Vegetable growers keep asking us for the running gear of a small cart that straddles the crop and is driven from a hand-held radio. They can weld a frame but can't build a drive. So I want a radio-controlled, four-wheel-drive, skid-steer electric kit: wheels, drive, electronics and radio, ready to be welded to the grower's own steel frame. He brings the frame and a 48 V battery. Expect 300 kits a year. He runs the cart and pays for every repair, so a broken unit has to come off with ordinary hand tools, without cutting the frame.

Power is 3000 W in all and payload is 300 kg. It should pull 1.6 kN steadily at the tyres, climb a 1 in 5 slope over soil, stay parked there with the power off, turn on the spot fully laden, and do 9 km/h on a farm road. The wheels run in tracks 800 mm apart and 150 mm wide. Keep 280 mm clear between the two sides for the crop, and 130 mm clear under everything. The finished cart may be 1.7 m long at most, and the kit should weigh no more than 140 kg. It works in dust, mud and rain, and must stop by itself if the radio signal is lost.

This is a middle-priced product: growers compare prices, but a breakdown in harvest week costs them more than the saving. We have turning, milling, grinding, gear cutting, broaching, laser cutting, folding and welding in house. Around us are suppliers for sand and die casting, forging, pressing, spinning, extrusion, plastic and rubber moulding, sintering, heat treatment, plating, painting and circuit boards.

The designer's answer:

**1. What a wheel has to survive**

I design for 1,300 N a wheel, 5,200 N or about 530 kg in all. With 300 kg of payload and a 130 kg kit, that leaves about 100 kg for frame and battery: say 10 m of 50 × 50 × 3 steel tube, about 43 kg, and a 55 kg battery. At 1,100 N a wheel about 19 kg would be left, less than the frame alone.

- Slope: 1 in 5 takes 5,200 × 0.196 = 1,020 N. Soft soil at a tenth of the weight adds 520 N, so 1,540 N in all, or 196 N m a side on a 254 mm wheel radius.
- Turning on the spot: the tyres scrub sideways. At a grip of 0.6 each can push 780 N. With 1,020 mm wheelbase and 800 mm track, about 614 N of that must point along the wheel, so a side needs 2 × 614 × 0.254 = 312 N m. This is the hardest case for the drive.

**2. One motor a side, with both its wheels geared together**

Four hub motors would need four controllers, and a wheel that loses grip would waste its quarter of the power. With one 1,500 W motor a side, the wheel that grips can take the whole side's torque. A chain along each side would be cheaper, but it would run through soil and crop trash and need tensioning as the frame flexes. I use closed gearboxes joined by cardan shafts. Nothing joins left to right, so the grower's frame sets the track.

**3. Two speeds, because 3 kW can't do both jobs in one**

At 85 % efficiency 2,550 W reaches the tyres. Geared for 9 km/h (2.5 m/s), that is 1,020 N, well short of 1.6 kN.

- The central gearbox gives 19.8 or 9.9 : 1 and the wheel bevels 37/12 = 3.08 : 1.
- Low gear: 4.5 N m × 60.9 × 0.85 = 233 N m a side, 1.83 kN in all, at 5 km/h.
- High gear: 10 km/h at 3,200 rpm.
- The last reduction sits at the wheel, so the cardan shafts carry only 4.5 × 19.8 = 89 N m at rated torque. Their 15.2 mm necks in 42CrMo4 see 16T/πd³ = 129 MPa, and 206 MPa at a peak of 1.6 times that torque.

The grower shifts by hand at rest. A dog ring with three 6 mm hardened pins slides between two free gears. One pin alone would carry 27 N m / 16.5 mm = 1.6 kN, or 58 MPa in shear. The detent has a 0.8 mm crest and no neutral notch, so the motor brake reaches the wheels in either gear. The gears have nine holes each; the wheel may creep about 17 mm before the pins drop in.

**4. Wheel size and the space for the crop**

The welded plates reach 100 mm below the axle. A 400 mm wheel would leave 100 mm of clearance; the 508 mm tyre, 4.00-10, leaves 154 mm. The shaft line lies 140 mm inboard of the wheel's centre, and 320 mm stays clear between the motor plates' inner edges.

**5. One wheel gearbox for all four corners**

Front and rear pinions face opposite ways, so the ring gear must sit inboard at the front and outboard at the rear. Ring gear and spacer together fill 60 mm on the axle and simply change places. The iron housing has a tapped hole on either side, so it can be turned over.

- Bevels: module 3.25, 20 mm face, case-hardened 16MnCr5. Spiral teeth would run quieter and carry more, but need a generating machine. Straight teeth can be milled, and each pair is lapped. With a side's whole rated torque on one wheel I estimate 1,230 MPa of contact stress, still to be tested. Peak torque makes that 1,556 MPa, above the roughly 1,500 MPa that case-hardened teeth endure, so their life must be worked out before release.
- Pinion: two opposed 30205 taper rollers.
- Axle, 42CrMo4, in a 6206 and a 6204: its 24.2 mm neck carries 1,300 N × 53.5 mm + 780 N × 254 mm = 268 N m, which is 192 MPa in bending, and 84 MPa in shear from the drive, before the fillet's notch effect. Fatigue with that notch has still to be calculated.

**6. Plates that stay welded while the drive comes off**

Each wheel gearbox has its own screwed cover, so it stays shut and keeps its oil when its 10 mm plate is off for welding. The motor plates have 24 mm slots open at the top, through which the 20 mm output shaft lifts. Both wheel gearboxes of that side must first be unbolted and drawn off their splines.

**7. Motor, brake and electronics**

Each finned motor has a shaft-driven fan and a spring-applied 4 N m brake. In high gear the two brakes hold 2 × 4 × 30.5 / 0.254 = 960 N, short of the 1,020 N on the slope. In low gear they hold twice that, about 1,920 N.

Each controller has 18 MOSFETs, three to a switch, screwed to a bar that takes their heat to the extruded case. Current is limited to 60 A, which allows 1.6 times rated torque, 373 N m a side. Loss of radio, or the stop loop, applies both brakes. The grower brings only frame and battery, so a latching stop button, a main fuse and a contactor must come in the kit too. The fuse must be 125 A, as two controllers can draw 2 × 60 = 120 A. The button must open the stop loop and drop the contactor, which cuts off the battery. Their places on the frame, their fixings and the loom to battery and plugs have still to be worked out. The model doesn't have these stop parts yet, and they hold up its release.

One 10 mm lead carries phases, Hall sensors, thermistor and brake to each motor. Keyed plugs join motors, battery and signals, and grommets seal the leads into the boxes.

**Making, at 300 kits a year**

- Wheel housings, gear cases, covers and motor shields: sand castings with at least 1° of draft and 2 mm of machining stock. Hub drums are cast too, but turned all over.
- Yokes: forged, as 4,800 a year pay for dies; then milled and broached.
- Shafts and spur gears: turned, with teeth and outer splines hobbed, the gear teeth case-hardened and the seats ground. The bevels' teeth are milled instead.
- Motor bodies, controller cases and heat bars: extruded, so each keeps one section along its length.
- Rims: one spun section for both halves; the outer gets the valve hole. Discs are pressed.
- Plates, cap shims and end caps: laser-cut, the caps then folded.
- Fan, cowl and mixer box: moulded, with draft.
- Bought: tyres, tubes, bearings, seals, crosses, wound stators, magnet rotors, brakes, radio, plugs and fasteners.

**Assembly**

1. Build the motor: stator into body, then front shield, rotor, rear shield with Hall board, brake and fan.
2. Press gears and bearings on the shafts at the bench, mesh the shafts and lower them into the gear case together. Close it, then fit seals and detent.
3. Bolt on motor plates, motor and cowl.
4. Stack each axle, put it into its housing and screw on the cover. Add pinion, cap, seals and hub. Shims set pinion depth, backlash and end play. Fill by measure; the plate goes on last.
5. Join gearboxes and cardan shafts. One yoke on each shaft slides to take up frame flex.
6. Weld the wheels, fit tyres and bolt them on.
7. Screw the MOSFETs to the bar before soldering, so their legs carry no strain. Slide the boards in and close the cases on foam gaskets.

**Check against the brief**

- 3000 W at 48 V: met, 2 × 1,508 W.
- 300 kg payload: not shown. 300 + 128 + 100 = 528 kg is only 2 kg under the 530 kg of four wheels at 1,300 N, and the stop parts and stronger brakes will add to it. The wheel load must be set again from weighed parts, and the drive recalculated for it. Even 528 kg holds only with the load central and frame and battery under about 100 kg. Hung from its top edge alone, a wheel plate sees 1,300 N × 199 mm + 780 N × 354 mm = 535 N m in a hard skid. In a 6 mm plate that would be 357 MPa, above the 235 MPa yield. Legs must run down both upright edges. A grower may still weld only the top, so the wheel plates are 10 mm thick, which gives 128 MPa and adds 6 kg to the kit. That is to be tested, as is the slope, where the lower wheels carry more than 1,300 N: how much more, and what plates and axles then see, must first be worked out from the laden cart's centre of gravity.
- 1.6 kN pull: met, 1.83 kN.
- 1 in 5 slope: met in low gear for climbing, 1,540 N against 1,830 N, and for parking, 1,020 N against 1,920 N; missed for parking in high gear, where the brakes fall 60 N short. They must be 8 N m, which hold 1,921 N; their size, their room under the cowl, and tipping when they bite in low gear, have still to be worked out. The model doesn't have them yet, and they hold up its release.
- Turn on the spot: in low gear only, where 312 N m is 34 % over rated torque and within the peak of 373 N m. High gear's peak is half of low's, too little for it fully laden. Motor heating in repeated turns is to be tested.
- 9 km/h: met, 10 km/h.
- Tracks: met, 800 mm apart if the frame is welded to that, tyre about 120 mm wide over its moulding whiskers against 150 mm.
- Crop space and ground clearance: met, 320 and 154 mm against 280 and 130 mm.
- Length: met by the kit, 1,528 mm; the frame must keep within 1,700 mm too.
- Mass: not shown, about 128 kg estimated against 140 kg, to which the stop parts and stronger brakes will add; to be weighed.
- Hand-tool repair: met for whole units, if the frame leaves the space above the central gearboxes, their motors and the motor plates' slots open. Cross bearings are staked, so a worn joint is replaced complete.
- Dust, mud and rain; stop on lost signal: to be tested, the last with the mixer board's program, which isn't in the model yet.
- Price: not costed; parts and tooling for 300 kits a year must be priced and compared with rival kits.

With no neutral, a cart with a flat battery can't be pushed. That stays open: the brakes need a hand release that springs back for safe parking, and the model has none yet.

design.py (build123d, millimetres) builds the pieces and their assembly, and ends with product, the parts list, where each made piece names the folder of its shop programs. Its other words: bodies: what moves as one, the first standing still; joins: how the copies of a body hold; joints: a tree, each at 0 in the pose drawn; stops: copies that meet at the end of a range; loops: pins that close a linkage; couples: gears, screws, belts and cables; followers: pushed along until they touch; springs: their two ends; cables: drawn only; order: each copy with the way it comes from, and how far; show: about six seconds of the product at work; stands: false if it is held, hung or bolted down; mounted: what a wall, door or bench holds; beside: lies by the product; part_of: the larger machine; yearly: how many are made in a year; spec: the ratings, loads, sizes and flows of such a product; drives: what moves each axis; tools: tool points with their payload. Part 1 of 4:

FILE: design.py
"""Radio-controlled four-wheel skid-steer drive kit, 2 x 1500 W at 48 V.

Each side: motor, two-speed gearbox, two cardan shafts, two bevel gearboxes, two wheels.
The eight plates are welded to the buyer's frame, which is no part of the kit."""
import math
from functools import cache

from build123d import *


# ---------------------------------------------------------------- plane geometry
def polar(r, angle, about=(0, 0)):
    return about[0] + r * math.cos(math.radians(angle)), about[1] + r * math.sin(math.radians(angle))


def ring_of(r, count, first=0):
    return [polar(r, first + 360 * k / count) for k in range(count)]


def square_of(side):
    return [(i * side / 2, j * side / 2) for i, j in ((1, 1), (-1, 1), (-1, -1), (1, -1))]


def heading(a, b):
    return math.degrees(math.atan2(b[1] - a[1], b[0] - a[0]))


def triangle(a, to_a, b, to_b):
    """The point at these distances from a and b, to the right of the line from a to b."""
    span = math.dist(a, b)
    return polar(to_a, heading(a, b) - math.degrees(math.acos((to_a**2 + span**2 - to_b**2) / (2 * to_a * span))), a)


def rad(r):
    """A corner's third number is a chamfer; rad(r) makes it a radius."""
    return -r


def corners(points, closed=True):
    """Lines (start, end) and arcs (start, middle, end) along points, with their corners broken."""
    ends = []
    for k, p in enumerate(points):
        size, at = p[2] if len(p) > 2 else 0, p[:2]
        if not size:
            ends.append([at])
            continue
        back, on = heading(at, points[k - 1]), heading(at, points[(k + 1) % len(points)])
        opening = (on - back + 180) % 360 - 180
        half = math.radians(abs(opening) / 2)
        leg = size if size > 0 else -size / math.tan(half)
        middle = [polar(size - size / math.sin(half), back + opening / 2, at)] if size < 0 else []
        ends.append([polar(leg, back, at), *middle, polar(leg, on, at)])
    path = []
    for k, end in enumerate(ends):
        path += [tuple(end)] if len(end) > 1 else []
        if (closed or k + 1 < len(ends)) and math.dist(end[-1], ends[(k + 1) % len(ends)][0]) > 1e-6:
            path.append((end[-1], ends[(k + 1) % len(ends)][0]))
    return path


def belt(circles, grow=0):
    """Lines and arcs round circles (centre, radius) that are listed anticlockwise."""
    circles = [(c, r + grow) for c, r in circles]
    pairs = list(zip(circles, circles[1:] + circles[:1]))
    out = [heading(a, b) - math.degrees(math.acos((ra - rb) / math.dist(a, b))) for (a, ra), (b, rb) in pairs]
    path = []
    for k, ((a, ra), (b, rb)) in enumerate(pairs):
        wrap = (out[k] - out[k - 1]) % 360
        path += [(polar(ra, out[k - 1], a), polar(ra, out[k - 1] + wrap / 2, a), polar(ra, out[k], a)), (polar(ra, out[k], a), polar(rb, out[k], b))]
    return path


def thickened(points, t):
    """The closed section of sheet that lies t thick on the right of a line of points."""
    far = []
    for k, p in enumerate(points):
        before = heading(points[k - 1], p) if k else heading(p, points[1])
        turn = (heading(p, points[k + 1]) - before + 180) % 360 - 180 if k + 1 < len(points) else 0
        corner = [p[2] - math.copysign(t, turn)] if len(p) > 2 else []
        far.append((*polar(t / math.cos(math.radians(turn / 2)), before + turn / 2 - 90, p), *corner))
    return [*points, *far[::-1]]


def rounded_box(w, h, r, at=(0, 0)):
    return [(at[0] + i * w / 2, at[1] + j * h / 2, rad(r)) for i, j in ((1, 1), (-1, 1), (-1, -1), (1, -1))]


def mirrored(half):
    """A closed outline from its half on +x."""
    return [*half, *[(-p[0], *p[1:]) for p in half[::-1] if p[0]]]


# ---------------------------------------------------------------- layout
WHEEL_D, WHEELBASE, TRACK = 508, 1020, 800
AXLE_HEIGHT = WHEEL_D / 2
DISC_OFFSET, HUB_FACE = 30, 110  # wheel centre to hub face; hub face to the shaft line
LINE_X = TRACK / 2 - DISC_OFFSET - HUB_FACE
INNER_JOINT, OUTER_JOINT = 165, 295  # cardan centres from the middle of the kit
DRAFT, STOCK = 2, 2  # castings' draft and machining stock
GASKET = 0.5  # hard oil-proof gasket paper, which sets the gap in the gearboxes
FOAM, FOAM_GAP, FOAM_HOLE = 1.5, 1, 3  # closed-cell gaskets of the electronics: free, fitted, screw holes
PITCH = {3: 0.5, 4: 0.7, 5: 0.8, 6: 1, 8: 1.25, 10: 1.5, 12: 1.75}
CLEAR = {3: 3.4, 4: 4.5, 5: 5.5, 6: 6.6, 8: 9, 10: 11}
SEAT, TIGHT = 0.01, 0.04  # over size: k6 and N7 bearing seats, pressed hubs
BEARINGS = {6004: (20, 42, 12, 27), 6202: (15, 35, 11, 21.4), 6204: (20, 47, 14, 28.6), 6206: (30, 62, 16, 41.2)}  # bore, outside, width, inner ring
TAPER_ROLLER, CONE_W, CUP_SETBACK = (25, 52, 16.25), 15, 3.25  # 30205; from the cone's back face to the cup's front
YOKE_SPLINE, AXLE_SPLINE, RING_SPLINE, MOTOR_SPLINE = (0.6, 28), (1.25, 22), (1.5, 22), (0.6, 18)  # module, teeth: 18, 30, 36 and 12 across
YOKE_ANGLE = 360 / YOKE_SPLINE[1]  # the yokes stand one spline tooth off level
BACKLASH = 0.1
HOB_ROOM = 12  # neck under the root beside each spline

# ---------------------------------------------------------------- wheel: z outward from its centre plane
LUGS, LUG_HALF_WIDTH, LUG_HEIGHT = 12, 50, 16
CROWN = WHEEL_D / 2 - LUG_HEIGHT
CROWN_R, TYRE_PLY, TUBE_T = 44, 7.5, 1.5
BEAD, AIR_FOOT = [(126.6, 30), (131, 34.4), (141.5, 34.8)], (135, 26)
SEAM_R, SEAM_ANGLES, WALL_RIBS = 0.7, (-45, 0, 45), (0.3, 0.7)  # mould seams round the crown; ribs so far down each wall
LUG_TOP = [(2, 58), (4, 42), (10, 29), (22, 16), (33, 4), (33, -5), (24, -7), (12, 3), (-3, 18), (-12, 36), (-15, 58)]  # forward, across
LUG_FOOT = [(7, 58), (9, 42), (15, 29), (27, 16), (38, 4), (35, -8), (21, -10), (7, 3), (-8, 18), (-17, 36), (-20, 58)]
RIM_T, DISC_T = 2, 3
RIM = [(97, RIM_T), (110, RIM_T, rad(4)), (111.5, 17.5, rad(6)), (124.6, 22, rad(4)), (125, 34.5, rad(6)), (141, 35, rad(4)), (143.2, 41)]  # 10 inch rim: bead seat 254
VALVE_Z, VALVE_HOLE = 10, 8.5  # TR4 valve
DISC_R, PILOT_D, STUD_CIRCLE, STUDS = 109, 50, 90, 4
NUT_SEAT = 2  # depth of the 90 degree seats for the wheel nuts
DISC = [(PILOT_D / 2 + 0.25, DISC_T - DISC_OFFSET), (60, DISC_T - DISC_OFFSET, rad(9)), (92, DISC_T / 2, rad(12)), (DISC_R, DISC_T / 2)]
VENT_R, VENT_D, DISC_SLOPE = 77, 22, heading(DISC[1], DISC[2])
VENTS = [((*polar(VENT_R, a), DISC[1][1] + (VENT_R - DISC[1][0]) * math.tan(math.radians(DISC_SLOPE))), (*polar(math.tan(math.radians(DISC_SLOPE)), a), -1))
         for a in (22.5 + 45 * k for k in range(8))]  # where, and which way

# ---------------------------------------------------------------- wheel gearbox: z outward from the pinion's axis, x toward the motor
PLATE_T, WHEEL_PLATE_T, WHEEL_PLATE, PLATE_Z = 6, 10, (250, 200), -54  # PLATE_T is the motor plates'; a wheel plate may hang from its top edge alone
EARS = [(87, 50), (-20, 82), (-90, 0), (-20, -82), (87, -50)]
COVER_SCREWS = [(x, s * y) for x, y in ((60, 25), (18, 45), (-36, 24)) for s in (1, -1)]
CLOSING_SCREWS, CLOSING_HEAD, CLOSING_THREAD, CLOSING_LOBE = ring_of(74, 6, 30), (11, 8), 9.5, 8  # they hold the cover to the housing, sunk under the plate
SPLIT, EAR_TOP, SPOT_FACE, REGISTER_D, SHIELD_Z, NOSE_Z, NOSE_D = -34, -16, 19, 134, 52, 89, 76
HOUSING = [(65, SPLIT - STOCK), (82.5, SPLIT - STOCK), (82, -19, rad(2)), (71.5, -18, rad(3)), (69.5, 26, rad(20)), (62, 44, rad(20)), (52, SHIELD_Z + STOCK, rad(3)),
           (41, SHIELD_Z + STOCK, rad(3)), (40, NOSE_Z + STOCK), (24, NOSE_Z + STOCK), (26, 41, rad(3)), (55, 39, rad(6)), (63.5, 29, rad(8))]
OUTER_BEARING_Z, INNER_BEARING_Z, HUB_SEAL, HUB_SEAL_Z, HUB_WEB_R = 58, -49, (42, 56, 7), 81, 26
HOUSING_BORE = [(REGISTER_D / 2 + 0.5, SPLIT), (REGISTER_D / 2, SPLIT + 0.5), (REGISTER_D / 2, SPLIT + 4), (32, SPLIT + 4), (32, OUTER_BEARING_Z - 4), (31 - SEAT, OUTER_BEARING_Z - 2),
                (31 - SEAT, OUTER_BEARING_Z + 16), (HUB_WEB_R, OUTER_BEARING_Z + 16), (HUB_WEB_R, HUB_SEAL_Z), (HUB_SEAL[1] / 2, HUB_SEAL_Z), (HUB_SEAL[1] / 2, NOSE_Z - 0.8), (HUB_SEAL[1] / 2 + 0.8, NOSE_Z)]
SNOUT_X, SNOUT_W, SNOUT_R, SNOUT_FLANGE, BOLT_RIB = 126, 68, 31.5, 10, (9, 36)  # the ribs behind the cap's bolts: radius, length
GUSSET, GUSSET_T = [(54, SHIELD_Z), (SNOUT_X - 22, SNOUT_R - 1)], 10  # from the housing's shoulder down to the snout
CUP_X, CUP_GAP, SNOUT_THROAT = 66, 19, 48
CAP_BOLTS, CAP_T, CAP_NOSE, CAP_END, SHIM_T = square_of(50), 8, 44, 18, 0.5
CAP_SPIGOT = SNOUT_X + SHIM_T - (CUP_X + CUP_GAP + 2 * TAPER_ROLLER[2] - CUP_SETBACK)
PINION_SEAL, LOCK_NUT_D, LOCK_NUT_W = (20, 35, 7), 38, 9
CAP_RING, SLEEVE_RING, RING_GROOVE, CAP_RING_Z = (48, 2), (30, 2), (1.6, 2.7), -3  # O-rings: bore, cord; their grooves: depth, width
# DIN 988 shim rings, picked at assembly: the first sets the pinion's depth, the second the backlash, the third the axle's 0.05 of end play
PINION_SHIM, MESH_SHIM, THRUST_RING = (25, 35, 0.5), (30, 42, 1), (20, 28, 1)
PLUG_Z, PLUG_Y, PLUG_D, PLUG_PITCH = 22, 77, 12, 1.5
SHIELD_D, SHIELD_T, SHIELD_SCREWS = 118, 2, ring_of(46, 3, 60)
COVER_R, COVER_FACE, COVER_TOP = 75, SPLIT - GASKET, SPLIT + 3
COVER_FLOOR = PLATE_Z + 7
COVER = [(0, PLATE_Z - STOCK), (COVER_R - 0.3, PLATE_Z - STOCK, rad(6)), (COVER_R, COVER_FLOOR), (COVER_R - 0.4, COVER_FACE + STOCK), (69, COVER_FACE + STOCK, rad(1)), (68.8, COVER_TOP + STOCK), (58, COVER_TOP + STOCK),
         (57, COVER_FLOOR, rad(3)), (31, COVER_FLOOR, rad(3)), (30, COVER_TOP + STOCK), (17, COVER_TOP + STOCK), (16, COVER_FLOOR, rad(3)), (0, COVER_FLOOR)]
COVER_BORE = [(24.3, COVER_TOP), (23.5, COVER_TOP - 0.8), (23.5, INNER_BEARING_Z), (19, INNER_BEARING_Z), (19, INNER_BEARING_Z - 1)]
DRUM_FLOOR, BOSS_END = HUB_FACE - 10, HUB_FACE + 16
DRUM = [(57, 57, 0.5), (70, 57, 1), (70, 62), (67, 62), (67, 66), (70, 66), (70, 73, 1), (63, 73, rad(2)), (63, HUB_FACE, 3), (PILOT_D / 2, HUB_FACE), (PILOT_D / 2, BOSS_END, 1),
        (12.7, BOSS_END, 0.5), (12.7, DRUM_FLOOR, 0.5), (57, DRUM_FLOOR, rad(1.5))]
RING_BACK, RING_HUB, RING_DISH, HUB_R, RING_BORE = 30, 33, (41, 18.5), 24, 30.5
# The axle's nut clamps hub, seal sleeve, outer bearing, both spacers, the mesh shim and the ring gear against the axle's head.
AXLE_HEAD, AXLE_HEAD_R = INNER_BEARING_Z + BEARINGS[6204][2] + THRUST_RING[2], 22
AXLE_NECK, RING_NECK, RING_SEAT, AXLE_FILLET, AXLE_END = 12.1, 14.4, 18, 1.5, 156
RING_FROM, RING_TO, SEAT_START, SEAT_END = -11, RING_BACK - 1, 45, DRUM_FLOOR - HOB_ROOM - AXLE_FILLET
AXLE_SPLINES = [(RING_SPLINE, (RING_FROM - AXLE_FILLET, RING_TO + AXLE_FILLET / 3)), (AXLE_SPLINE, (DRUM_FLOOR - AXLE_FILLET, BOSS_END - 2))]
AXLE_THREAD = (20, 1.5, BOSS_END + 1.5, AXLE_END)
AXLE = [(0, INNER_BEARING_Z + 0.5), (10 + SEAT / 2, INNER_BEARING_Z + 0.5, 0.8), (10 + SEAT / 2, AXLE_HEAD), (AXLE_HEAD_R, AXLE_HEAD, 0.5), (AXLE_HEAD_R, -RING_BACK, 0.5), (RING_NECK, -RING_BACK, rad(0.8)),
        (RING_NECK, RING_FROM, rad(AXLE_FILLET)), (RING_SEAT, RING_FROM), (RING_SEAT, RING_TO, 1), (RING_NECK, RING_TO, rad(AXLE_FILLET / 3)), (RING_NECK, SEAT_START - 2), (15 + SEAT / 2, SEAT_START),
        (15 + SEAT / 2, SEAT_END), (AXLE_NECK, SEAT_END, rad(AXLE_FILLET)), (AXLE_NECK, DRUM_FLOOR, rad(AXLE_FILLET)), (15, DRUM_FLOOR), (15, BOSS_END - 2, 1), (8.8, BOSS_END - 2),
        (8.8, AXLE_THREAD[2]), (10, AXLE_THREAD[2]), (10, AXLE_END, 1.2), (0, AXLE_END)]
SLEEVES = {"ring spacer": (2 * RING_SEAT + 0.2, 2 * AXLE_HEAD_R, 2 * RING_BACK - RING_HUB), "bearing spacer": (30.2, 41, OUTER_BEARING_Z - RING_BACK - MESH_SHIM[2]),
           "seal sleeve": (30.06, HUB_SEAL[0], DRUM_FLOOR - OUTER_BEARING_Z - 16), "cone spacer": (25.1, 32, CUP_GAP + 2 * (TAPER_ROLLER[2] - CONE_W)),
           "cup spacer": (45, 51.9, CUP_GAP), "plate sleeve": (8.5, 13, SPLIT - PLATE_Z)}  # bore, outside, length

# The pinion's flanks are crowned, and each pair is lapped together after hardening; neither is drawn
BEVEL_M, BEVEL_TEETH, BEVEL_FACE, BEVEL_ANGLE, BEVEL_BACKLASH, CROWNING = 3.25, (12, 37), 20, 22.5, 0.26, 0.025
ADDENDA = (1.15, 0.65)
CONE_DISTANCE = BEVEL_M * math.hypot(*BEVEL_TEETH) / 2
CONES = (math.atan2(*BEVEL_TEETH), math.atan2(*BEVEL_TEETH[::-1]))


def on_cone(which, along, high):
    """Radius and height of a point so far along the pitch cone, and so high over it at the heel."""
    high *= along / CONE_DISTANCE
    return along * math.sin(CONES[which]) + high * math.cos(CONES[which]), along * math.cos(CONES[which]) - high * math.sin(CONES[which])


PINION_TOE, PINION_HEEL = (on_cone(0, s, ADDENDA[0] * BEVEL_M) for s in (CONE_DISTANCE - BEVEL_FACE, CONE_DISTANCE))
RING_HEEL, RING_ROOT = on_cone(1, CONE_DISTANCE, ADDENDA[1] * BEVEL_M), on_cone(1, CONE_DISTANCE, -2 * BEVEL_M)
RING_TOE_Z = RING_HEEL[1] * RING_DISH[0] / RING_HEEL[0]
RING = [(RING_BORE / 2, RING_BACK - RING_HUB, 0.5), (HUB_R, RING_BACK - RING_HUB, 1), (HUB_R, RING_TOE_Z), (RING_DISH[0], RING_TOE_Z), RING_HEEL, RING_ROOT, (RING_ROOT[0], RING_BACK, 0.5), (RING_BORE / 2, RING_BACK, 1)]
SPLINE_LENGTH, SHAFT_STOP, SPLINE_NECK, NECK_FILLET = 25, 21, 7.6, 1.2  # shafts end so far from a joint's centre
SEAL_LEAD = 4  # a cone this long leads a seal's lip from the spline's size up to its land
PINION_END, PINION_SHOULDER = WHEELBASE / 2 - OUTER_JOINT - SHAFT_STOP, CUP_X - PINION_SHIM[2]
PINION_LAND = PINION_END - SPLINE_LENGTH - HOB_ROOM - SEAL_LEAD
LOCK_NUT_X = CUP_X + CUP_GAP + 2 * TAPER_ROLLER[2]
PINION_THREAD, PINION_SEAT = (25, 1.5, LOCK_NUT_X - 0.5, LOCK_NUT_X + LOCK_NUT_W + 1.5), (TAPER_ROLLER[0] + SEAT) / 2


def spline_span(end):
    """The hob runs from a shaft's end through the fillet of its neck."""
    return sorted((end, end - math.copysign(SPLINE_LENGTH + NECK_FILLET, end)))


def spline_end(end):
    neck = end - SPLINE_LENGTH
    return [(9, neck - HOB_ROOM), (SPLINE_NECK, neck - HOB_ROOM, rad(NECK_FILLET)), (SPLINE_NECK, neck, rad(NECK_FILLET)), (9, neck), (9, end, 1), (0, end)]


PINION = [(0, PINION_TOE[1]), PINION_TOE, PINION_HEEL, (16, 61.5), (16, PINION_SHOULDER), (PINION_SEAT, PINION_SHOULDER), (PINION_SEAT, LOCK_NUT_X - 3.5), (11.3, LOCK_NUT_X - 3.5), (11.3, PINION_THREAD[2]),
          (PINION_THREAD[0] / 2, PINION_THREAD[2]), (PINION_THREAD[0] / 2, PINION_THREAD[3], 1), (PINION_SEAL[0] / 2, PINION_THREAD[3]), (PINION_SEAL[0] / 2, PINION_LAND), *spline_end(PINION_END)]

# ---------------------------------------------------------------- cardan shaft: z from the joint's centre along the hub
CUP_D, CROSS_SPAN, TRUNNION = 16, 40, (10, 17.5)  # cross 16 x 40
STAKE = (3, 1.2, 0.9, 0.45)  # four lugs over each cup: width, reach, height, and the depth of the notch that they come from
FORK_GAP, FORK_ROOT, EAR_R, YOKE_END, YOKE_HUB_R, YOKE_R, LOCK_Z = 28, 17, 12, 46, 14, 24, 38
SCALLOP, YOKE_PILOT = (35.6, 14, 3), 15.7  # the way in for the cross
YOKE_BELL = [(0, -EAR_R - 1), (YOKE_R, -EAR_R - 1), (YOKE_R, 14, rad(14)), (YOKE_HUB_R, 31, rad(6)), (YOKE_HUB_R, YOKE_END + 2), (0, YOKE_END + 2)]
BAR_HALF = (OUTER_JOINT - INNER_JOINT) / 2 - SHAFT_STOP
BAR = [(0, -BAR_HALF), (9, -BAR_HALF, 1), (9, SPLINE_LENGTH - BAR_HALF), (SPLINE_NECK, SPLINE_LENGTH - BAR_HALF, rad(NECK_FILLET)), (SPLINE_NECK, BAR_HALF - SPLINE_LENGTH, rad(NECK_FILLET)),
       (9, BAR_HALF - SPLINE_LENGTH), (9, BAR_HALF, 1), (0, BAR_HALF)]

# ---------------------------------------------------------------- two-speed gearbox, 19.8 and 9.9 : 1: y up from the output, z forward from the split
FIRST, LOW, HIGH, FINAL = (1.25, 18, 54), (1.5, 24, 48), (1.5, 36, 36), (1.75, 17, 56)  # module, driver's teeth, follower's teeth


def centres(pair):
    return pair[0] * (pair[1] + pair[2]) / 2


def tip(m, teeth):
    return m * (teeth + 2) / 2


OUTPUT, INPUT, SELECT = (0, 0), (0, 145), polar(centres(FINAL), 109)
LAY = triangle(SELECT, centres(LOW), INPUT, centres(FIRST))
RAIL_REACH, RAIL_ANGLE = 45, 105
RAIL = polar(RAIL_REACH, RAIL_ANGLE, SELECT)
FIRST_Z, FINAL_Z, LOW_Z, HIGH_Z = (-18, -6), (-20, -2), (1, 13), (40, 50)
NEAR_SHOULDER, FAR_SHOULDER, OUTPUT_SHOULDER, NECK_END, MOTOR_FACE = -22, 53, 50, 72, -44
CASE_WALL, CASE_FLOOR, LID_FLOOR, LID_FLANGE = 5, -34, 64, 8
MOTOR_BOLTS, MOTOR_PILOT, PLATE_BOLTS = square_of(94), 40, square_of(46)
MOTOR_TAPS = [(INPUT[0] + x, INPUT[1] + y) for x, y in MOTOR_BOLTS]
CASE_ROOM = [(OUTPUT, 54), (LAY, 38), ((38, 183), 6), ((-38, 183), 6), (SELECT, 41)]
LID_ROOM, LID_PASSAGE, PASSAGE_TOP = [(SELECT, 41), (LAY, 33), (INPUT, 25), (RAIL, 14)], [(OUTPUT, 24.5), (SELECT, 25)], 49.5
CASE_SCREWS = [*MOTOR_TAPS[:2], (-61, 132), (-66, 22), polar(62.5, 228), polar(62.5, 312), (62, 55), (58.5, 125)]
DOWELS, DOWEL_DEPTH = [(-65, RAIL[1]), polar(62.5, 350)], 9.5
CASE_PLUGS = [(-66, -1), (200, 1)]  # drain and filler: y, outward
CASE_PLUG_Z, DETENT_Z, DETENT_MOUTH = -19, -16, -70
OUTPUT_SEAL, INPUT_SEAL, OUTPUT_WEB, INPUT_WEB = (20, 35, 7), (15, 25, 5), 31, 21  # each seal stops on a web with this bore
OUTPUT_FLOOR, OUTPUT_SEAL_Z, CASE_MOUTH, PILOT_DEPTH = OUTPUT_SHOULDER + BEARINGS[6004][2] + 0.2, NECK_END - OUTPUT_SEAL[2] - 0.5, -46, 3
MOTOR_PLATE = (-45, 100, -100, 65)  # outboard, inboard, below and above the shaft line
MOTOR_PLATE_HOLE, MOTOR_PLATE_SLOT = 38, 24  # open upward, so that the gearbox lifts out of the welded plates
SHIFT, DOG_W, DOG_R, DOG_GROOVE, DOG_PINS, DOG_PIN = 12, 12, 26, (21.5, 6.4), ring_of(16.5, 3, 60), (6, 24)
SNAP_RING = (19, 22.6, 1.2)
DOG_Z = LOW_Z[1] + 1.5
DOG_HOLES, DOG_HOLE = ring_of(16.5, 9, 60), (7, 5.5)  # diameter, depth
FORK_T, RAIL_D, RAIL_FOOT, RAIL_NECK, RAIL_END = 6, 10, -36, 84, 98
FORK_SEAT, RAIL_VENT = RAIL_D + 0.03, (polar(6.2, 240, RAIL), 4)  # the vent lets oil out of the rail's blind bore
FORK_Z = DOG_Z + (DOG_W - FORK_T) / 2
CLIP = (8, 16, 1)  # DIN 6799: groove, outside, thickness
RAIL_STOP = FORK_Z + FORK_T + CLIP[2] + 0.05 + SHIFT
KEYS = {"first": (6, 6, 14), "high": (6, 6, 10), "dog": (6, 6, 22), "final": (8, 7, 18)}  # DIN 6885 A: width, height, length
KEY_Z = {"first": -13.5, "high": HIGH_Z[0] + 5.5, "dog": (LOW_Z[1] + HIGH_Z[0]) / 2, "final": -12}
KEY_DEPTH = {6: 3.5, 8: 4}
LAY_SEAT, GEAR_JOURNAL, FINAL_SEAT = 18, 20, 25
JOURNAL = 7.5 + SEAT / 2
NEAR_END, FAR_END = NEAR_SHOULDER - 10.5, FAR_SHOULDER + 10.5
INPUT_TIP, INPUT_SPLINE, INPUT_TEETH = MOTOR_FACE - 21, 14, (-20, -4)
INPUT_SHAFT = [(0, INPUT_TIP), (6, INPUT_TIP, 0.8), (6, INPUT_TIP + INPUT_SPLINE), (4.6, INPUT_TIP + INPUT_SPLINE), (4.6, INPUT_TIP + INPUT_SPLINE + 9), (JOURNAL, INPUT_TIP + INPUT_SPLINE + 9, 0.8),
               (JOURNAL, NEAR_SHOULDER), (9.5, NEAR_SHOULDER), (9.5, INPUT_TEETH[0]), (tip(*FIRST[:2]), INPUT_TEETH[0], 0.5), (tip(*FIRST[:2]), INPUT_TEETH[1], 0.5), (9.5, INPUT_TEETH[1]),
               (9.5, FAR_SHOULDER), (JOURNAL, FAR_SHOULDER), (JOURNAL, FAR_END, 0.8), (0, FAR_END)]
LAY_TEETH = (LOW_Z[0] - 1, LOW_Z[1] + 1)
LAY_SHAFT = [(0, NEAR_END), (JOURNAL, NEAR_END, 0.8), (JOURNAL, NEAR_SHOULDER), ((LAY_SEAT + TIGHT) / 2, NEAR_SHOULDER, 0.4), ((LAY_SEAT + TIGHT) / 2, FIRST_Z[1]), (12, FIRST_Z[1]), (12, LAY_TEETH[0]),
             (tip(*LOW[:2]), LAY_TEETH[0], 0.5), (tip(*LOW[:2]), LAY_TEETH[1], 0.5), (12, LAY_TEETH[1]), (12, HIGH_Z[0]), ((LAY_SEAT + TIGHT) / 2, HIGH_Z[0]), ((LAY_SEAT + TIGHT) / 2, FAR_SHOULDER, 0.4),
             (JOURNAL, FAR_SHOULDER), (JOURNAL, FAR_END, 0.8), (0, FAR_END)]


def grooves(r, root, spans):
    return [p for a, b in spans for p in ((r, a), (root, a), (root, b), (r, b))]


SNAP_Z = [LOW_Z[1] + 0.1, HIGH_Z[0] - 0.1 - SNAP_RING[2], HIGH_Z[1] + 0.1]
SELECT_TEETH, RUNNING_R = (FINAL_Z[0] - 1, FINAL_Z[1] + 1), GEAR_JOURNAL / 2 - 0.02
SELECT_SHAFT = [(0, NEAR_END), (JOURNAL, NEAR_END, 0.8), (JOURNAL, NEAR_SHOULDER), (10, NEAR_SHOULDER), (10, SELECT_TEETH[0]), (tip(*FINAL[:2]), SELECT_TEETH[0], 0.5), (tip(*FINAL[:2]), SELECT_TEETH[1], 0.5),
                (12.5, SELECT_TEETH[1]), (12.5, LOW_Z[0] - 0.1), (RUNNING_R, LOW_Z[0] - 0.1), *grooves(RUNNING_R, SNAP_RING[0] / 2, [(z - 0.05, z + SNAP_RING[2] + 0.05) for z in SNAP_Z]),
                (RUNNING_R, FAR_SHOULDER, 0.4), (JOURNAL, FAR_SHOULDER), (JOURNAL, FAR_END, 0.8), (0, FAR_END)]
OUTPUT_END, OUTPUT_LAND = INNER_JOINT - SHAFT_STOP, NECK_END + 5
OUTPUT_HALF = [((FINAL_SEAT + TIGHT) / 2, OUTPUT_SHOULDER, 0.4), (10 + SEAT / 2, OUTPUT_SHOULDER), (10 + SEAT / 2, OUTPUT_LAND), (9, OUTPUT_LAND + SEAL_LEAD), *spline_end(OUTPUT_END)]
OUTPUT_SHAFT = [*[(p[0], -p[1], *p[2:]) for p in OUTPUT_HALF[::-1]], ((FINAL_SEAT + TIGHT) / 2, FINAL_Z[1]), (15, FINAL_Z[1]), (15, FINAL_Z[1] + 5), ((FINAL_SEAT + TIGHT) / 2, FINAL_Z[1] + 5), *OUTPUT_HALF]
GEARS = {"first wheel": (FIRST[0], FIRST[2], FIRST_Z, LAY_SEAT, 6), "high pinion": (HIGH[0], HIGH[1], HIGH_Z, LAY_SEAT, 6), "final wheel": (FINAL[0], FINAL[2], FINAL_Z, FINAL_SEAT, 8),
         "low wheel": (LOW[0], LOW[2], LOW_Z, GEAR_JOURNAL, 0), "high wheel": (HIGH[0], HIGH[2], HIGH_Z, GEAR_JOURNAL, 0)}  # module, teeth, faces, bore, key
FINAL_HOLES = (ring_of(30, 6, 30), 18)
DOG = [(GEAR_JOURNAL / 2, 0, 0.5), (DOG_R, 0, 0.5), *grooves(DOG_R, DOG_GROOVE[0], [((DOG_W - DOG_GROOVE[1]) / 2, (DOG_W + DOG_GROOVE[1]) / 2)]), (DOG_R, DOG_W, 0.5), (GEAR_JOURNAL / 2, DOG_W, 0.5)]
# The detent has no neutral: past the crest its ramp drives the rail on to the stop, and keeps the pins pressed to a wheel's face until they meet its holes.
RAIL_R, BALL_D, DETENT_SPRING = RAIL_D / 2 - 0.025, 6.5, (6, 1, 21, 27)  # spring: outside, wire, fitted, free
CREST, RAMP, NOTCH_DEPTH, NOTCH_END = 0.4, math.radians(25), 2.4, 7.8  # half the crest's width; the floor ends so far from the crest
NOTCH = [(RAIL_R, CREST), (RAIL_R - NOTCH_DEPTH, CREST + NOTCH_DEPTH / math.tan(RAMP)), (RAIL_R - NOTCH_DEPTH, NOTCH_END), (RAIL_R, NOTCH_END + NOTCH_DEPTH)]
RAIL_RING_Z, KNOB_THREAD = 56, 8
SHIFT_RAIL = [(0, RAIL_FOOT), (RAIL_R, RAIL_FOOT, 0.8), *[(r, DETENT_Z - SHIFT / 2 + s * z) for s in (-1, 1) for r, z in NOTCH[::s]],
              (RAIL_R, FORK_Z - CLIP[2] - 0.05), (CLIP[0] / 2, FORK_Z - CLIP[2] - 0.05), (CLIP[0] / 2, FORK_Z), (FORK_SEAT / 2, FORK_Z), (FORK_SEAT / 2, FORK_Z + FORK_T),
              (CLIP[0] / 2, FORK_Z + FORK_T), (CLIP[0] / 2, FORK_Z + FORK_T + CLIP[2] + 0.05), (RAIL_R, FORK_Z + FORK_T + CLIP[2] + 0.05), *grooves(RAIL_R, 3.75, [(RAIL_RING_Z - 11, RAIL_RING_Z - 9)]),
              (RAIL_R, RAIL_NECK, 0.4), (3.1, RAIL_NECK), (3.1, RAIL_NECK + 2.5), (KNOB_THREAD / 2, RAIL_NECK + 2.5), (KNOB_THREAD / 2, RAIL_END, 1), (0, RAIL_END)]
BALL_OUT = RAIL_R - (SHIFT / 2 - CREST) * math.tan(RAMP) + BALL_D / 2 / math.cos(RAMP)

# ---------------------------------------------------------------- motor: z from its flange toward the cowl, y up
BODY_Z, BODY_BORE, BODY_WALL_R, FIN_R, FIN_T, FIN_STEP, PAD_W = (10, 145), 94, 50.5, 58, 2, 7.5, 24
TIE_R, TIE_BOSS = 53.5, 5
TIES = ring_of(TIE_R, 4, 45)
TIE_HEAD, STATOR_SCREW_Z, STATOR_SCREW_L = (9, 3), 72, 12  # counterbore; the screw that holds the stator in the hot body
LEAD_Z, LEAD_HOLE, LEAD_D = 133, 13, 10  # it enters behind the end winding, where its cores are spliced
STRAND_RING, TIE_BUNDLE, TIE_W = 5.8, 10.4, 4.8  # three strands of the lead; the tie is drawn 0.4 into their jackets
STATOR_Z, ROTOR_Z, STATOR_BORE, AIR_GAP, SLOTS, POLES, ROTOR_SEAT = (28, 116), (28, 120), 56, 0.5, 18, 8, 22
FRONT_BEARING_Z, REAR_BEARING_Z, HALL_Z, REAR_FACE, SPIGOT = 6, 137, 126, 155, 4
FRONT_FLOOR, REAR_FLOOR = 6, 146
FRONT_SHIELD = [(13.5, -2.5 - STOCK), (22, -2.5 - STOCK), (22.2, -STOCK), (53.2, -STOCK), (53.5, FRONT_FLOOR), (53.3, BODY_Z[0] + STOCK), (49, BODY_Z[0] + STOCK), (48.8, BODY_Z[0] + SPIGOT + STOCK),
                (42, BODY_Z[0] + SPIGOT + STOCK), (41, FRONT_FLOOR, rad(3)), (28, FRONT_FLOOR, rad(3)), (27, 18 + STOCK), (15, 18 + STOCK), (13, FRONT_FLOOR)]
REAR_SHIELD = [(10, REAR_FACE + STOCK), (50.5, REAR_FACE + STOCK), (51, REAR_FLOOR), (50.9, BODY_Z[1] - STOCK), (49, BODY_Z[1] - STOCK), (48.8, BODY_Z[1] - SPIGOT - STOCK), (43, BODY_Z[1] - SPIGOT - STOCK),
               (42.5, REAR_FLOOR, rad(2)), (24, REAR_FLOOR, rad(2)), (23, HALL_Z - STOCK), (10.5, HALL_Z - STOCK), (9.5, REAR_FLOOR)]
FRONT_BORE = [(21.6, 18), (21 - SEAT, 17.4), (21 - SEAT, FRONT_BEARING_Z), (16.5, FRONT_BEARING_Z), (16.5, -2.5)]
REAR_BORE = [(18.1, HALL_Z), (17.5, HALL_Z + 0.6), (17.5, REAR_BEARING_Z + 11.5), (12.5, REAR_BEARING_Z + 11.5), (12.5, REAR_FACE)]
LUG_R, COWL_SCREW_ANGLES, COWL_SCREW_Z = 59, (30, 150, 210, 330), 150
HALL_SCREWS, HALL_BOARD, HALL_PLUG, BOARD_T = ring_of(27, 2), (26, 64), polar(28, 135), 1.6
BRAKE, BRAKE_SCREWS, BRAKE_SEAT, BRAKE_LEAD, BRAKE_LEAD_HOLE = (72, 26), ring_of(31, 3, 30), 22, polar(39.5, 125), 5
BRAKE_TERMINAL = (9, 12, 12, 22)  # two-pole block over the lead's bush: deep, wide, from, to
FAN_Z, FAN_HUB, FAN_R, BLADES, SHAFT_FLAT, ROTOR_END = 184, 12, 46, 9, 5, 200
SOCKET = (9.7, 28, 22.5)  # pilot, its depth, the spline's depth
ROTOR_SHAFT = [(0, 4), (10 + SEAT / 2, 4, 0.8), (10 + SEAT / 2, FRONT_BEARING_Z + 12), (13, FRONT_BEARING_Z + 12), (13, ROTOR_Z[0]), ((ROTOR_SEAT + TIGHT) / 2, ROTOR_Z[0]), ((ROTOR_SEAT + TIGHT) / 2, ROTOR_Z[1] + 1, 0.4),
               (10, ROTOR_Z[1] + 1), (10, REAR_BEARING_Z), (JOURNAL, REAR_BEARING_Z), (JOURNAL, REAR_BEARING_Z + 13, 0.8), (5.98, REAR_BEARING_Z + 13), (5.98, FAN_Z + FAN_HUB), (CLIP[0] / 2, FAN_Z + FAN_HUB),
               (CLIP[0] / 2, FAN_Z + FAN_HUB + CLIP[2] + 0.05), (5.98, FAN_Z + FAN_HUB + CLIP[2] + 0.05), (5.98, ROTOR_END, 0.6), (0, ROTOR_END)]
COWL_MOUTH, COWL_END, COWL_T = 142, 205, 2.5
COWL = [(0, COWL_END), (53, COWL_END, rad(6)), (61.2, 174, rad(20)), (61.8, COWL_MOUTH)]
COWL_RIBS, GRILLE_D = (68, 112, 248, 292), 4.5
GRILLE = [p for r, count in ((14, 12), (21, 18), (28, 24), (35, 30), (42, 36)) for p in ring_of(r, count)]

# ---------------------------------------------------------------- controller: z along the case toward its blind end, y up
CASE_L, CASE_W, CASE_H, SKIN, RIB_H = 244, 88, 50, 2.5, 2
CAP_SHEET, CAP_W, CAP_LIP, TAB, TAB_X, TAB_SLOT = 1.5, 91, 9, (32, 20), 22, (13, 5.5)
PORT_X, PORT_D = CASE_W / 2 - 4.5, 2.4
PORTS = [(0, CASE_H - 4.5), *[(s * PORT_X, y) for s in (1, -1) for y in (7.5, 35.5, CASE_H - 4.5)]]
CASE_FOOT, END_FRAME = 3, [rounded_box(89, 48, 2, (0, 26.5)), rounded_box(69, 32, 2, (0, 24.5))]  # each cap's gasket and its window
POWER_BOARD, POWER_BOARD_Y = (82, 236), 10.5
HEAT_BAR, HEAT_BAR_Y, PAD_T, PAD_RIM = (8, 16, 230), 16.5, 0.3, 3  # the pad stands out over and under the bar, for creepage
HEAT_BAR_X = CASE_W / 2 - SKIN - HEAT_BAR[0]
FET_BODY, FET_STEP, PHASE_STEP = (4.5, 10, 9), 11, 74  # TO-220
FET_Z = [PHASE_STEP * g + FET_STEP * (k - 2.5) for g in (-1, 0, 1) for k in range(6)]
FET_TAB, FET_HOLE, FET_SCREW_Y, BUSH_T = (1.3, 15.5), 3.6, HEAT_BAR_Y + 12.7, 1.2  # each tab has its own screw, in an insulating bush
BAR_SCREW_Z, BAR_SCREW_Y = [-PHASE_STEP, 0, PHASE_STEP], 25
WIRE_HOLES = [(20, 28, 20), (-16, 28, 14)]  # power and signal leads: x, y, diameter
POWER_LEADS, SIGNAL_LEADS = [(p, 5) for p in ring_of(4.6, 5, 162)], [((-2.2, 0), 4), ((2.2, 0), 3), ((0, -3.8), 2.4)]  # in their grommets: where, diameter
LAMP_Z, LAMP_D, LAMP_L, MODULES_AT = -56, 3, 12, [(-13, 15), (5, -1)]  # the board slides out under the light pipe
PHASE_PADS, BATTERY_PADS = [(6, -PHASE_STEP), (4, 0), (-6, 52)], [(-27, 88), (-15, 88)]  # on the board: x, y
FUSES, FUSE_PEG = [(-32.5, 73), (-25.5, 73)], 2.4
HALL_SOCKET, CONTROL_SOCKET, MODULE_SOCKET, WIRE_PAD_HOLE = (7, 97), (6, 86), (12, 107), 4.4
CONTROLLERS = [(-102, -283), (133, -283)]

# ---------------------------------------------------------------- radio: z up from the floor
BOX, BOX_WALL, BOX_FLANGE, LID_T, BOX_AT, BOX_TURN = (108, 106, 38), 2.2, (136, 104, 3), 3, (15, -197), 3
LID_SCREWS, LID_Z = [(x, s * 47) for x in (-48, 0, 48) for s in (1, -1)], BOX[2] + FOAM_GAP
LID_FRAME = [rounded_box(*BOX[:2], 4.5), rounded_box(98, 84, 4)]  # the lid's gasket and its window
FLANGE_HOLES = [(i * 61, j * 33) for i in (1, -1) for j in (1, -1)]
MIXER_BOARD, MIXER_SCREWS, MIXER_Z = (84, 76), [(i * 37, j * 33) for i in (1, -1) for j in (1, -1)], 11.5
MIXER_SOCKETS = [(-32, 8), (-27, 21), (-11, 21)]  # left control, stop loop, right control
BOX_HOLES, BOX_HOLE_Z, BOX_HOLE_D = (-36, -17), 20, 12
BOX_LEADS = [[((-2, 0), 3), ((1.3, 1.5), 2.4), ((1.3, -1.5), 2.4)], [((-1.7, 0), 3), ((1.7, 0), 3), ((0, -3.1), 2.4)]]
MODULE, TERMINAL_STEP, TERMINAL_DEPTH, TERMINAL_Z = (61, 41, 12), 5.5, 7, 4
TRANSMITTER_AT, TRANSMITTER_H, STICK = (15, -345), 38, (37, 24)
TRANSMITTER = mirrored([(20, 84, rad(4)), (24, 76), (50, 66, rad(8)), (58, 52, rad(14)), (58, -62, rad(20)), (50, -82, rad(12))][::-1])


# ================================================================ sketches and features
def face_of(path, plane=Plane.XY):
    return plane * Face(Wire([Edge.make_line(*s) if len(s) == 2 else Edge.make_three_point_arc(*s) for s in path]))


def outline(points, plane=Plane.XY):
    return face_of(corners(points), plane)


def section(points):
    """A half section (radius, height) to revolve about z."""
    return outline(points, Plane.XZ)


def level(z):
    return Plane.XY.offset(z)


def disc(at, r, z):
    return Face(Wire.make_circle(r, Plane((*at, z))))


def raise_to(sketch, z0, z1, draft=0, mode=Mode.ADD):
    """Extrudes a sketch that lies at z0 up or down to z1, narrowing by the draft."""
    if draft and (sketch.normal_at().Z > 0) != (z1 > z0):
        sketch = -sketch
    extrude(sketch, abs(z1 - z0), dir=(0, 0, math.copysign(1, z1 - z0)), taper=draft, mode=mode)


def bosses(points, r, z0, z1, draft=0, mode=Mode.ADD):
    top = r - abs(z1 - z0) * math.tan(math.radians(draft))
    planes = [Plane((*p, z0), z_dir=(0, 0, z1 - z0)) for p in points]
    add([Solid.make_cone(r, top, abs(z1 - z0), p) if draft else Solid.make_cylinder(r, abs(z1 - z0), p) for p in planes], mode=mode)


def holes(points, d, z0, z1, draft=0):
    bosses(points, d / 2, z0, z1, draft, Mode.SUBTRACT)


def hole_along(at, way, d, depth):
    add(Solid.make_cylinder(d / 2, depth, Plane(at, z_dir=way)), mode=Mode.SUBTRACT)


def drill_depth(d, thread):
    """A blind tapped hole is drilled this deep."""
    return thread + 1.7 * PITCH[d]


def tapped_along(at, way, d, thread):
    core, deep = (d - PITCH[d]) / 2, drill_depth(d, thread)
    shape = section([(0, -1), (d / 2, -1), (d / 2, thread), (core, thread), (core, deep), (0, deep + core * math.tan(math.radians(20)))])
    add(Plane(at, z_dir=way) * Solid.revolve(shape, 360, Axis.Z), mode=Mode.SUBTRACT)


def tapped(points, d, z, way, thread):
    for p in points:
        tapped_along((*p, z), (0, 0, way), d, thread)


def turn_off(points):
    revolve(section(points), Axis.Z, mode=Mode.SUBTRACT)


def bore_out(points):
    """Bores along a line of (radius, height), out to the axis."""
    turn_off([(0, points[0][1]), *points, (0, points[-1][1])])


def face_off(z, way, inside=0, outside=260):
    turn_off([(inside, z), (outside, z), (outside, z + 20 * way), (inside, z + 20 * way)])


def half_tooth(m, teeth, r, backlash):
    """Half the angle that a 20 degree involute tooth takes up at radius r."""
    pitch = m * teeth / 2
    involute = lambda x: math.tan(a := math.acos(min(pitch * math.cos(math.radians(20)) / x, 1))) - a
    return math.degrees((math.pi * m / 2 - backlash) / (2 * pitch) + involute(pitch) - involute(r))


def gear_outline(m, teeth, z):
    root, top, step = m * (teeth / 2 - 1.25), tip(m, teeth), 360 / teeth
    flank = [(r, step / 2 - half_tooth(m, teeth, r, BACKLASH)) for r in (top, *(root + h * m for h in (1.8, 1.35, 0.95, 0.55)))]
    flank += [(root + 0.55 * m * (1 - math.cos(a)), flank[-1][1] * math.sin(a)) for a in (1.1, 0.6)]
    gap = [*[(r, -a) for r, a in flank], (root, 0), *flank[::-1]]
    edges = []
    for k in range(teeth):
        middle = (k + 0.5) * step
        edges += [Edge.make_spline([Vector(*polar(r, middle + a)) for r, a in gap]),
                  Edge.make_three_point_arc(polar(top, middle + gap[-1][1]), polar(top, middle + step / 2), polar(top, middle + step + gap[0][1]))]
    return level(z) * Face(Wire(edges))


def hob(m, teeth, z0, z1):
    """Cuts the gaps of a gear or spline, with a tooth on +x."""
    gaps = Face(Wire.make_circle(tip(m, teeth) + 1, level(z0)), [gear_outline(m, teeth, z0).outer_wire()])
    raise_to(gaps, z0, z1, mode=Mode.SUBTRACT)


def spline_bore(m, teeth):
    """The broach's outline for a splined hub."""
    flank = [(r, half_tooth(m, teeth, r, -0.04)) for r in (m * (teeth / 2 - 0.8), m * teeth / 2, tip(m, teeth) + 0.04)]
    return [polar(r, 360 * k / teeth + a) for k in range(teeth) for r, a in [*[(r, -a) for r, a in flank], *flank[::-1]]]


def broach(spline, z0, z1):
    raise_to(outline(spline_bore(*spline), level(z0)), z0, z1, mode=Mode.SUBTRACT)


def keyway_top(bore, width):
    return bore / 2 + {6: 2.8, 8: 3.3}[width]


def keyway(bore, width, z0, z1):
    raise_to(outline([(0, -width / 2), (keyway_top(bore, width), -width / 2), (keyway_top(bore, width), width / 2), (0, width / 2)], level(z0)), z0, z1, mode=Mode.SUBTRACT)


def slot(length, width):
    return belt([((s * (length - width) / 2, 0), width / 2) for s in (-1, 1)])


def key_seat(name, shaft):
    width, _, length = KEYS[name]
    floor = Plane((shaft / 2 - KEY_DEPTH[width], 0, KEY_Z[name]), x_dir=(0, 0, 1), z_dir=(1, 0, 0))
    extrude(face_of(slot(length, width), floor), 10, dir=(1, 0, 0), mode=Mode.SUBTRACT)


def bevel_gap(which):
    """One side of a tooth gap at the heel, as (across, high) over the pitch cone: the flank's points from the top, and the root's centre and radius."""
    cone, teeth, angle = CONES[which], BEVEL_TEETH[which], math.radians(BEVEL_ANGLE)
    base = math.asin(math.sin(cone) * math.cos(angle))
    roll = lambda g: math.acos(min(math.cos(g) / math.cos(base), 1)) / math.sin(base) - math.acos(min(math.tan(base) / math.tan(g), 1))
    thick = BEVEL_M * (math.pi / 2 + (ADDENDA[which] - ADDENDA[1 - which]) * math.tan(angle)) - BEVEL_BACKLASH / 2

    def point(g):
        wide = math.pi / teeth - thick / (BEVEL_M * teeth) - roll(cone) + roll(g)
        x, y, z = math.sin(g) * math.cos(wide), math.sin(g) * math.sin(wide), math.cos(g)
        out = CONE_DISTANCE / (x * math.sin(cone) + z * math.cos(cone))
        return y * out, (x * math.cos(cone) - z * math.sin(cone)) * out

    top, low = cone + (ADDENDA[which] + 0.15) * BEVEL_M / CONE_DISTANCE, max(base, cone - ADDENDA[1 - which] * BEVEL_M / CONE_DISTANCE)
    flank = [point(low + (top - low) * (k / 7) ** 1.4) for k in range(7, -1, -1)]
    lean = math.radians(heading(flank[-1], point(low + 1e-5)))
    return flank, flank[-1][1] + flank[-1][0] / math.tan(lean), flank[-1][0] / math.sin(lean)


def bevel_gaps(which, first):
    """Cuts straight bevel teeth whose lines all run to the origin."""
    flank, centre, radius = bevel_gap(which)
    ends = []
    for along in (CONE_DISTANCE - BEVEL_FACE - 3, CONE_DISTANCE + 2):
        def at(across, high):
            r, z = on_cone(which, along, high)
            return Vector(r, across * along / CONE_DISTANCE, z)
        left, right = [at(-u, v) for u, v in flank], [at(u, v) for u, v in flank[::-1]]
        roof = at(0, flank[0][1] + 2)
        ends.append(Wire([Edge.make_spline(left), Edge.make_three_point_arc(left[-1], at(0, centre - radius), right[0]), Edge.make_spline(right), Edge.make_line(right[-1], roof), Edge.make_line(roof, left[0])]))
    gap = Solid.make_loft(ends, ruled=True)
    add([gap.rotate(Axis.Z, first + 360 * k / BEVEL_TEETH[which]) for k in range(BEVEL_TEETH[which])], mode=Mode.SUBTRACT)


# ================================================================ wheel
def make_rim(valve):
    with BuildPart() as rim:
        revolve(section(thickened(RIM, RIM_T)), Axis.Z)
        if valve:
            hole_along((RIM[1][0] - 6, 0, VALVE_Z), (1, 0, 0), VALVE_HOLE, 14)
    return rim.part


def make_inner_rim():
    return make_rim(False)


def make_outer_rim():
    return make_rim(True)


def make_wheel_disc():
    with BuildPart() as wheel:
        revolve(section(thickened(DISC, DISC_T)), Axis.Z)
        with Locations(level(DISC_T - DISC_OFFSET)), PolarLocations(STUD_CIRCLE / 2, STUDS):
            CounterSinkHole(CLEAR[10] / 2, CLEAR[10] / 2 + NUT_SEAT, DISC_T, 90)
        for at, way in VENTS:
            hole_along(Vector(at) - Vector(way), way, VENT_D, 7)
    return wheel.part


def tyre_section(depth, foot):
    """A section so deep under the tread: round over the crown, a flatter arc down each wall, and straight along the foot."""
    shoulder = [polar(CROWN_R - depth, s * 70, (CROWN - CROWN_R, 0)) for s in (1, -1)]
    rest = [*foot[::-1], *[(r, -z) for r, z in foot]]
    walls = [Edge.make_tangent_arc(p, polar(1, s * 160), end) for p, s, end in zip(shoulder, (1, -1), (rest[0], rest[-1]))]
    return Plane.XZ * Face(Wire([Edge.make_three_point_arc(shoulder[0], (CROWN - depth, 0), shoulder[1]), *walls, *[Edge.make_line(a, b) for a, b in zip(rest, rest[1:])]]))

def tread_lug(side):
    """One lug with its two moulding whiskers."""
    crest = [(251, -25), (WHEEL_D / 2, 0), (242, LUG_HALF_WIDTH)]
    flank = [crest[-1], (216, 47), (196, 41)]
    band = [[(r, side * z) for r, z in edge] for edge in (crest, flank, (flank[-1], (196, -25)), ((196, -25), crest[0]))]
    with BuildPart() as lug:
        ends = [[Vector(r, u, side * v) for u, v in plan] for r, plan in ((194, LUG_FOOT), (WHEEL_D / 2 + 1, LUG_TOP))]
        loft([Face(Wire([*[Edge.make_three_point_arc(*p[k:k + 3]) for k in range(0, len(p) - 1, 2)], Edge.make_line(p[-1], p[0])])) for p in ends], ruled=True)
        revolve(face_of(band, Plane.XZ).rotate(Axis.Z, -30), Axis.Z, 60, mode=Mode.INTERSECT)
        add([Solid.make_cylinder(0.9, 13, Plane((238, y, side * (LUG_HALF_WIDTH - 3)), z_dir=(0.3, lean, side))) for y, lean in ((1.5, 0.15), (-11, -0.2))])
    return lug.part


def make_tyre():
    """Chevron tyre 4.00-10, with two staggered rows of lugs, mould seams and wall ribs."""
    rows, carcass = (tread_lug(1), tread_lug(-1)), tyre_section(0, BEAD)
    wall = carcass.edges().filter_by(GeomType.CIRCLE).sort_by(Axis.Z)[-1]
    lines = [*[polar(CROWN_R, a, (CROWN - CROWN_R, 0)) for a in SEAM_ANGLES], *[((wall @ t).X, s * (wall @ t).Z) for t in WALL_RIBS for s in (1, -1)]]
    with BuildPart() as tyre:
        revolve(carcass, Axis.Z)
        for r, z in lines:
            revolve(section([polar(SEAM_R, a, (r, z)) for a in range(0, 360, 90)]), Axis.Z)
        add([rows[k % 2].rotate(Axis.Z, 180 * k / LUGS) for k in range(2 * LUGS)])
        revolve(tyre_section(TYRE_PLY, [(120, AIR_FOOT[1]), AIR_FOOT]), Axis.Z, mode=Mode.SUBTRACT)
    return tyre.part


def make_inner_tube():
    with BuildPart() as tube:
        revolve(tyre_section(TYRE_PLY, [(113.8, 15), (127.5, 21.5), AIR_FOOT]), Axis.Z)
        revolve(tyre_section(TYRE_PLY + TUBE_T, [(115.3, 14), (128.2, 20.2), (135.7, 24.6)]), Axis.Z, mode=Mode.SUBTRACT)
        add(Solid.make_cylinder(4, 26, Plane((114.5, 0, VALVE_Z + DISC_T / 2), z_dir=(-1, 0, 0))))
    return tube.part


# ================================================================ wheel gearbox
def tombstone(half, foot, top, corner, plane):
    """An upright outline with draft and round shoulders, standing on the parting."""
    lean = (top - foot) * math.tan(math.radians(1.2))
    return outline(mirrored([(half + lean, foot), (half, top, rad(corner))]), plane)


def leaning_end(x, foot, turn=0):
    """Cuts an end face with draft, x from the axis at the parting."""
    wedge = outline([(x, foot), (x + 20, foot), (x + 20, foot + 100), (x - 100 * math.tan(math.radians(1.2)), foot + 100)], Plane.XZ.offset(-40))
    extrude(wedge.rotate(Axis.Z, turn), 80, dir=(*polar(1, turn - 90), 0), mode=Mode.SUBTRACT)


@cache
def housing_casting():
    foot, (rib_r, rib_length) = SPLIT - STOCK, BOLT_RIB
    with BuildPart() as flange:
        extrude(tombstone(SNOUT_W / 2, foot, SNOUT_W / 2, 9, Plane.YZ.offset(SNOUT_X - SNOUT_FLANGE - 2)), SNOUT_FLANGE + 8, dir=(1, 0, 0))
        leaning_end(SNOUT_X + STOCK + 1, foot)
        leaning_end(SNOUT_FLANGE - SNOUT_X, foot, 180)
    with BuildPart() as rib:
        extrude(tombstone(rib_r - 0.5, foot, SNOUT_W / 2 - 0.5, rib_r - 1, Plane.YZ.offset(SNOUT_X - rib_length - 2)), rib_length, dir=(1, 0, 0))
        leaning_end(rib_length - SNOUT_X, foot, 180)
    with BuildPart() as gusset:
        (x0, z0), (x1, z1) = GUSSET
        raise_to(outline(rounded_box(x1 - x0 + 8, GUSSET_T, 0, ((x0 + x1) / 2, 0)), level(z1 - 4)), z1 - 4, z0, 3)
        extrude(outline([*GUSSET, (x1 + 10, z1), (x1 + 10, z0 + 1), (x0, z0 + 1)], Plane.XZ), GUSSET_T, both=True, mode=Mode.SUBTRACT)
    with BuildPart() as pad:
        extrude(tombstone(11, foot, PLUG_Z + 11, 10.5, Plane.XZ.offset(-PLUG_Y - 2)), PLUG_Y - 50, dir=(0, -1, 0))
        leaning_end(PLUG_Y + 1, foot, 90)
    with BuildPart() as body:
        revolve(section([(0, foot), *HOUSING[1:9], (0, NOSE_Z + STOCK)]), Axis.Z)
        extrude(tombstone(SNOUT_R, foot, SNOUT_R + 0.5, SNOUT_R - 1, Plane.YZ.offset(50)), SNOUT_X - 50, dir=(1, 0, 0))
        add([flange.part, *[rib.part.translate((0, y, 0)) for y, _ in CAP_BOLTS[:2]], gusset.part, pad.part, pad.part.rotate(Axis.Z, 180)])
        for ear in EARS:
            raise_to(face_of(belt([(ear, 11), (polar(62, heading((0, 0), ear)), 13)]), level(foot)), foot, EAR_TOP + 1.5, DRAFT)
        for x, y in (EARS[0], EARS[-1]):
            raise_to(face_of(belt([((x, y), 10), ((x - 12, 0.4 * y), 20)]), level(foot)), foot, EAR_TOP + 1.5, DRAFT)
        turn_off([(0, foot), (0, NOSE_Z + STOCK), *HOUSING[9:], HOUSING[0]])
    return body.part


def make_wheel_housing():
    cup = TAPER_ROLLER[1] / 2
    with BuildPart() as housing:
        add(housing_casting())
        face_off(SPLIT, -1)
        turn_off([(NOSE_D / 2, SHIELD_Z), (70, SHIELD_Z), (70, NOSE_Z + 5), (0, NOSE_Z + 5), (0, NOSE_Z), (NOSE_D / 2, NOSE_Z, 1)])
        bore_out(HOUSING_BORE)
        hole_along((SNOUT_X, 0, 0), (1, 0, 0), 120, 10)
        mouth = [(0, 50), (SNOUT_THROAT / 2, 50), (SNOUT_THROAT / 2, CUP_X + CUP_SETBACK), (cup, CUP_X + CUP_SETBACK), (cup, SNOUT_X - 0.6), (cup + 0.6, SNOUT_X), (0, SNOUT_X)]
        revolve(outline([(x, r) for r, x in mouth]), Axis.X, mode=Mode.SUBTRACT)
        for y, z in CAP_BOLTS:
            tapped_along((SNOUT_X, y, z), (-1, 0, 0), 8, 13.5)
        holes(EARS, CLEAR[8], SPLIT, EAR_TOP)
        holes(EARS, SPOT_FACE, EAR_TOP, EAR_TOP + 5)
        tapped(CLOSING_SCREWS, 6, SPLIT, 1, CLOSING_THREAD)
        tapped(SHIELD_SCREWS, 5, SHIELD_Z, -1, 7.5)
        for side in (1, -1):
            hole_along((0, side * (PLUG_Y + 2), PLUG_Z), (0, -side, 0), PLUG_D, 22)
    return housing.part


@cache
def cover_casting():
    with BuildPart() as cover:
        revolve(section(COVER), Axis.Z)
        for p in COVER_SCREWS[2:]:
            rib = belt([(p, 8), (polar(59, heading((0, 0), p)), 6)])
            raise_to(face_of(rib, level(COVER_FLOOR - 1)), COVER_FLOOR - 1, COVER_TOP - 2, DRAFT)
        for p in CLOSING_SCREWS:
            lobe = belt([(p, CLOSING_LOBE + 0.3), (polar(69, heading((0, 0), p)), CLOSING_LOBE + 2)])
            for end in (COVER_FACE + STOCK, PLATE_Z - STOCK):
                raise_to(face_of(lobe, level(COVER_FLOOR)), COVER_FLOOR, end, DRAFT)
    return cover.part


def make_housing_cover():
    with BuildPart() as cover:
        add(cover_casting())
        face_off(PLATE_Z, -1)
        spigot = REGISTER_D / 2 - 0.03
        turn_off([(0, COVER_TOP), (spigot, COVER_TOP, 0.5), (spigot, COVER_FACE), (90, COVER_FACE), (90, 0), (0, 0)])
        bore_out(COVER_BORE)
        tapped(COVER_SCREWS, 8, PLATE_Z, 1, 12)
        holes(CLOSING_SCREWS, CLEAR[6], PLATE_Z, COVER_FACE)
        holes(CLOSING_SCREWS, CLOSING_HEAD[0], PLATE_Z, PLATE_Z + CLOSING_HEAD[1])
    return cover.part


def make_cover_gasket():
    with BuildPart() as gasket:
        with BuildSketch():
            Circle(COVER_R - 0.5)
            with Locations(*CLOSING_SCREWS):
                Circle(CLOSING_LOBE - 0.5)
                Circle(CLEAR[6] / 2, mode=Mode.SUBTRACT)
            Circle(REGISTER_D / 2 + 0.2, mode=Mode.SUBTRACT)
        extrude(amount=GASKET)
    return gasket.part
